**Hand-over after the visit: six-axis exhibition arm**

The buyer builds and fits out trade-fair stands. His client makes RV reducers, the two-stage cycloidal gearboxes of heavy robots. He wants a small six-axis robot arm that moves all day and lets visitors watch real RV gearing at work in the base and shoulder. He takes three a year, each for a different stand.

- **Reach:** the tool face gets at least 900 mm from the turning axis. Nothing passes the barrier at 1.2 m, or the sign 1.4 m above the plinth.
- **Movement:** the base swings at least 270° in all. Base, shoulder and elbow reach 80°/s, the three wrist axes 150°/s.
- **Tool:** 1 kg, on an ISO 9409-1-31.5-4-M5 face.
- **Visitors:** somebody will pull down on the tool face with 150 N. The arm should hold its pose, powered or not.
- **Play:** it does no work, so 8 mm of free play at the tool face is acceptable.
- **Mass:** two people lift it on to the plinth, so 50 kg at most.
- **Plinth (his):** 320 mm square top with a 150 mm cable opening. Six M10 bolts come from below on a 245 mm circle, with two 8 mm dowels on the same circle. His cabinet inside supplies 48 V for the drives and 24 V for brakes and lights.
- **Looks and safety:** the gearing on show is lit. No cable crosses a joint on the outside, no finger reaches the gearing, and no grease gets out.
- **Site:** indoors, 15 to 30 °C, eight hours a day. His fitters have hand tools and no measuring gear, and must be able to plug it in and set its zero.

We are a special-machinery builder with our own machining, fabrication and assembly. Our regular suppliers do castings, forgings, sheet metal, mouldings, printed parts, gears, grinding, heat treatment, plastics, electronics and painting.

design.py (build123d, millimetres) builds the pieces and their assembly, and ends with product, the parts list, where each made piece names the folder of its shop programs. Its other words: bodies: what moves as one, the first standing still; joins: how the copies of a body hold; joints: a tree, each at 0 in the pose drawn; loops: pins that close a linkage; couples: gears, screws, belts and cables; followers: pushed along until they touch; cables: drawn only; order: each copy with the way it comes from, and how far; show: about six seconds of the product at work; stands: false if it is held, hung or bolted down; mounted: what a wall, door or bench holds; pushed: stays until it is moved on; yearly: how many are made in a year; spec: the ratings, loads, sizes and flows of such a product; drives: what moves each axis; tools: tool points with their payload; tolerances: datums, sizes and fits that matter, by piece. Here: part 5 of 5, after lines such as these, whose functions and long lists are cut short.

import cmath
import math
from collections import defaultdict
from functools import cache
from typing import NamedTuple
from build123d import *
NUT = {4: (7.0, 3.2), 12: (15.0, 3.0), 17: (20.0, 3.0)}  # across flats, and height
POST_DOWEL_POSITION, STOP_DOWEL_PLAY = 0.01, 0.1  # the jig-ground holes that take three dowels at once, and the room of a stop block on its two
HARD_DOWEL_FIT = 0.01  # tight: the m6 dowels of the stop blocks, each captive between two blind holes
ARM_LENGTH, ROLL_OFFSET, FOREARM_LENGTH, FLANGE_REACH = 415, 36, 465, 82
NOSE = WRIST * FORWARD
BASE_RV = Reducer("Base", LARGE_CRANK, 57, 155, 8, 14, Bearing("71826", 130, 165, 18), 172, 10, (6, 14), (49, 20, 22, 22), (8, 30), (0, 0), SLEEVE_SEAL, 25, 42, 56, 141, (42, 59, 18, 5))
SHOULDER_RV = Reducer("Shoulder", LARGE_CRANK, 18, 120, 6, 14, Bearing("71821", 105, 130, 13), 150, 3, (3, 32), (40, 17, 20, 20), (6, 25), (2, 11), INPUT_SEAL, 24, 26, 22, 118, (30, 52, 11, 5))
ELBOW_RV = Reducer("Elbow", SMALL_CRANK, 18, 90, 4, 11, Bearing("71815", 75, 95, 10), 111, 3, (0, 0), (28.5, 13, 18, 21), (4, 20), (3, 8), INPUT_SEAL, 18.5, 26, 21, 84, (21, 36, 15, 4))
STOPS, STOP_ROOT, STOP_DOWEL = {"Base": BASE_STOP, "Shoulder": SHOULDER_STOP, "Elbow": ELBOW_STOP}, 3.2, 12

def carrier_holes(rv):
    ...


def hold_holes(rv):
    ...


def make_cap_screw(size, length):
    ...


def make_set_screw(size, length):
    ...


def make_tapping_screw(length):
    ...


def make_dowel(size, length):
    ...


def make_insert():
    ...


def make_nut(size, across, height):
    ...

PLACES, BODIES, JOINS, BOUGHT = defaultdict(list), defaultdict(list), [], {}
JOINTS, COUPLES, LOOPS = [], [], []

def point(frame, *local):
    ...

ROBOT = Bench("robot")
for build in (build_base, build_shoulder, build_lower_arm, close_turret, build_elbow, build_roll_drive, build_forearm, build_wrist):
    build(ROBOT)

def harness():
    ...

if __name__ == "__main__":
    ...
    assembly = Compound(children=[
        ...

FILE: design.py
        *[at * make_dowel(4 + HARD_DOWEL_FIT, STOP_DOWEL) for at in PLACES["Hard dowel 4x12"]],  # Hard dowel 4x12
        *[at * make_dowel(5 + HARD_DOWEL_FIT, STOP_DOWEL) for at in PLACES["Hard dowel 5x12"]],  # Hard dowel 5x12
        *[at * make_nut(4, *NUT[4]) for at in PLACES["Nut M4"]],  # Nut M4
        *[at * make_insert() for at in PLACES["Insert M3"]],  # Insert M3
        *[at * make_cap_screw(3, 5) for at in PLACES["Screw M3x5"]],  # Screw M3x5
        *[at * make_cap_screw(3, 8) for at in PLACES["Screw M3x8"]],  # Screw M3x8
        *[at * make_cap_screw(3, 10) for at in PLACES["Screw M3x10"]],  # Screw M3x10
        *[at * make_cap_screw(3, 12) for at in PLACES["Screw M3x12"]],  # Screw M3x12
        *[at * make_cap_screw(3, 16) for at in PLACES["Screw M3x16"]],  # Screw M3x16
        *[at * make_cap_screw(3, 20) for at in PLACES["Screw M3x20"]],  # Screw M3x20
        *[at * make_cap_screw(3, 25) for at in PLACES["Screw M3x25"]],  # Screw M3x25
        *[at * make_cap_screw(3, 40) for at in PLACES["Screw M3x40"]],  # Screw M3x40
        *[at * make_cap_screw(4, 10) for at in PLACES["Screw M4x10"]],  # Screw M4x10
        *[at * make_cap_screw(4, 12) for at in PLACES["Screw M4x12"]],  # Screw M4x12
        *[at * make_cap_screw(4, 16) for at in PLACES["Screw M4x16"]],  # Screw M4x16
        *[at * make_cap_screw(4, 20) for at in PLACES["Screw M4x20"]],  # Screw M4x20
        *[at * make_cap_screw(4, 55) for at in PLACES["Screw M4x55"]],  # Screw M4x55
        *[at * make_cap_screw(5, 12) for at in PLACES["Screw M5x12"]],  # Screw M5x12
        *[at * make_cap_screw(5, 16) for at in PLACES["Screw M5x16"]],  # Screw M5x16
        *[at * make_cap_screw(5, 20) for at in PLACES["Screw M5x20"]],  # Screw M5x20
        *[at * make_cap_screw(5, 30) for at in PLACES["Screw M5x30"]],  # Screw M5x30
        *[at * make_cap_screw(5, 70) for at in PLACES["Screw M5x70"]],  # Screw M5x70
        *[at * make_cap_screw(6, 16) for at in PLACES["Screw M6x16"]],  # Screw M6x16
        *[at * make_cap_screw(6, 25) for at in PLACES["Screw M6x25"]],  # Screw M6x25
        *[at * make_cap_screw(8, 30) for at in PLACES["Screw M8x30"]],  # Screw M8x30
        *[at * make_set_screw(3, 3) for at in PLACES["Set screw M3x3"]],  # Set screw M3x3
        *[at * make_set_screw(3, 4) for at in PLACES["Set screw M3x4"]],  # Set screw M3x4
        *[at * make_set_screw(3, 5) for at in PLACES["Set screw M3x5"]],  # Set screw M3x5
        *[at * make_set_screw(4, 6) for at in PLACES["Set screw M4x6"]],  # Set screw M4x6
        *[at * make_set_screw(5, 5) for at in PLACES["Set screw M5x5"]],  # Set screw M5x5
        *[at * make_tapping_screw(16) for at in PLACES["Tapping screw 16"]],  # Tapping screw 16
        *[at * make_tapping_screw(19) for at in PLACES["Tapping screw 19"]],  # Tapping screw 19
    ])

WHITE, ALUMINIUM, STRONG_ALUMINIUM, GEAR_STEEL, HARD_STEEL = "white paint", "aluminium 6061-T6", "aluminium 7075-T6", "case-hardening steel 16MnCr5", "wear steel 450 HB"
GREEN, DARK = "#2fa84f paint", "#2a2d31 paint"
MADE = [  # fits, teeth and running faces are masked for painting
    (ALUMINIUM, WHITE, ["Foot", "Gear case", "Shoulder stand", "Lower arm", "Arm cover", "Elbow housing", "Right cheek", "Left cheek", "Wrist barrel", "Wrist nose", "Tool flange"]),
    (ALUMINIUM, "black paint", ["Motor plate"]),
    (ALUMINIUM, "aluminium", ["Deck", "Roll gearbox", "Roll lid", "Roll barrel", "Roll spacer", "Bearing cap", "Forearm block", "Motor slide", "Input cover"]),
    ("aluminium 5052-H32", "aluminium", ["Socket bracket"]),
    ("ductile iron", GREEN, ["Base carrier", "Base hold flange"]),
    ("ductile iron", DARK, ["Shoulder carrier", "Shoulder hold flange"]),
    ("ductile iron", WHITE, ["Elbow carrier", "Elbow hold flange"]),
    (STRONG_ALUMINIUM, DARK, ["Shoulder stop"]),
    (STRONG_ALUMINIUM, WHITE, ["Elbow stop"]),
    (STRONG_ALUMINIUM, "aluminium", ["Roll tube", "Drag ring"]),
    ("alloy steel 42CrMo4", GREEN, ["Base casing", "Elbow casing", "Centre wheel"]),
    ("alloy steel 42CrMo4", DARK, ["Shoulder casing"]),
    ("alloy steel 42CrMo4", "steel", ["Bend shaft", "Roll wheel"]),
    (HARD_STEEL, "#f07818 paint", ["Base upper disc"]),
    (HARD_STEEL, "#d8301e paint", ["Base lower disc"]),
    (HARD_STEEL, "#1e64c8 paint", ["Shoulder disc", "Elbow disc"]),
    ("bearing steel 100Cr6", "steel", ["Large race", "Small race"]),
    (GEAR_STEEL, "#f0c818 paint", ["Large spur gear", "Small spur gear"]),
    (GEAR_STEEL, "steel", ["Large crank", "Small crank", "Centre gear", "Base pinion", "Shoulder input gear", "Elbow input gear", "Roll pinion", "Countershaft", "Counter wheel"]),
    ("PA12", WHITE, ["Left cowl", "Front cowl", "Right cowl", "Elbow cone", "Left shell", "Right shell", "Fork liner"]),
    ("acrylic", "clear", ["Clear band", "Base glazing", "Shoulder glazing", "Case pane", "Shoulder window", "Hub pane", "Elbow ring"]),
    ("acetal (POM)", "white plastic", ["Cable sleeve", "Shoulder guard", "Elbow guard"]),
    ("stainless steel 304", "steel", ["Base shim", "Shoulder shim", "Elbow shim"]),
    ("FR4", "green plastic", ["Light ring", "Spot board", "Junction board"]),
]


def folder(piece):
    return "base_disc" if piece in ("Base upper disc", "Base lower disc") else piece.lower().replace(" ", "_")


def drive(name, rated, peak, speed, brake=True):
    return {"joint": name.lower(), "by": [f"{name} motor case-1", f"{name} motor shaft-1"], "rated": rated, "peak": peak, "speed": speed, "brake": brake}


def close_dowels(row):
    return {"general": "ISO 2768-mK", "features": [{"at": point(place), "size": "H7", "position": POST_DOWEL_POSITION} for place in row.places(row.depth / 2)]}


product = {
    "name": "Six-axis exhibition arm with see-through RV reducers",
    "yearly": 3,
    "pieces": {piece: {"folder": folder(piece), "material": material, "finish": finish} for material, finish, pieces in MADE for piece in pieces} | BOUGHT,
    "bodies": dict(BODIES),
    "joins": JOINS,
    "joints": JOINTS,
    "loops": LOOPS,
    "couples": COUPLES,
    "tolerances": {f"{rv.name} {plate}": close_dowels(row) for rv in (BASE_RV, SHOULDER_RV, ELBOW_RV)
                   for plate, row in (("carrier", carrier_holes(rv)["post dowels"]), ("hold flange", hold_holes(rv)["dowels"]))},
    "followers": [{"joint": "drag ring", "between": ["Drag ring-1", "Bearing cap-1"], "pushed": True}],
    # Rated torques are the motors' through 123, 131, 81, 30, 100 and 50 to 1, or the strain wave units' own. The drivers limit the peaks to what sockets and gears bear.
    # The speeds take 1200 to 3000 rpm of the motors. Axis 6 has no brake: a centred tool puts no weight on it, and no cable passes it.
    # The zeros are set once: axes 1 to 3 by gauge pin, 4 and 5 midway between their stops, and 6 with its dowel hole in line with the nose's lug.
    "drives": [drive("Base", 110, 200, 90), drive("Shoulder", 130, 220, 90), drive("Elbow", 40, 110, 120), drive("Roll", 4.3, 13, 240), drive("Bend", 5.4, 19, 180), drive("Flange", 3.5, 8, 360, brake=False)],
    "tools": [{"on": "Tool flange-1", "at": point(NOSE, 0, 0, FLANGE_REACH), "payload_kg": 1}],
    # Supply, from the controller in the plinth, through six sockets in the foot, each coded for its own plug:
    #   48 V 30 A drive rail (1.5 kW supply), fused at each driver and cut by the stop button's contactor
    #   24 V for the brakes, fused at 3 A, and for the lights, fused at 0.5 A; 5 V from each driver for its encoder
    #   socket 2, cable 1: motor 1, its brake and encoder; driver 1, 10 A, 18 A peak; 3 x 1 mm2 and three pairs
    #   socket 1, cable 2: motor 2, its brake and encoder; driver 2, 10 A, 17 A peak; 3 x 1 mm2 and three pairs; its screen goes to the earth stud, cable 12
    #   socket 6, cable 3: motor 3, its brake and encoder; driver 3, 5 A, 14 A peak; 3 x 1 mm2 and three pairs
    #   socket 4, cable 4: motor 4, its brake and encoder; driver 4, 1.5 A, 4.5 A peak; 3 x 0.25 mm2 and three pairs
    #   socket 5, cable 5: junction board; 6 x 0.25 mm2 and five pairs, whose screens go to the socket's seventeenth pole; from its end the cores of motor 6 loop over to their own plug, cable 13
    #     10-way plug, cable 6: motor 5, its brake and encoder; 8-way plug, cable 7: motor 6 and its encoder; drivers 5 and 6, 1.5 A, 2.8 A peak
    #   socket 3, cables 8 to 11: the two light rings, and by keyed plugs the two spot boards, 24 V 0.08 A from a controller output
    # The brakes close when their 24 V outputs drop, which the stop button does too, and so does the barrier's light curtain, in the same circuit. Its safety relay cuts the 48 V and the brakes' 24 V after a delay, in which the drivers stop the arm: the brakes are made to hold. The links can pinch, so the arm runs behind a barrier.
    # Each cable is loose thin-walled cores in a sleeve, which can twist; its contacts are put into their plug after it is threaded.
    # A clip, clamp or bush grips each cable between every joint and its plug or solder pads, so that no twist or pull reaches a contact.
    "cables": harness(),
    "order": ROBOT.steps,
    "show": [
        {"light": True, "seconds": 0.4},
        {"move": {"base": -45, "shoulder": -45, "elbow": 20, "bend": 50}, "seconds": 1.6},
        {"move": {"base": 35, "roll": 90, "bend": 130, "flange": 150}, "seconds": 1.8},
        {"move": {"shoulder": -15, "elbow": -25, "roll": -60, "flange": -90}, "seconds": 1.4},
        {"move": {"base": 0, "shoulder": 0, "elbow": 0, "roll": 0, "bend": 0, "flange": 0}, "seconds": 1.4},
    ],
    "stands": False,
    "mounted": ["Foot-1"],
    "spec": {"grams": 35000, "volts": 48,
             "loads": [{"on": "Tool flange-1", "newtons": 150, "way": [0, 0, -1], "at": point(NOSE, 0, 0, FLANGE_REACH)}]},  # a hand's pull
}
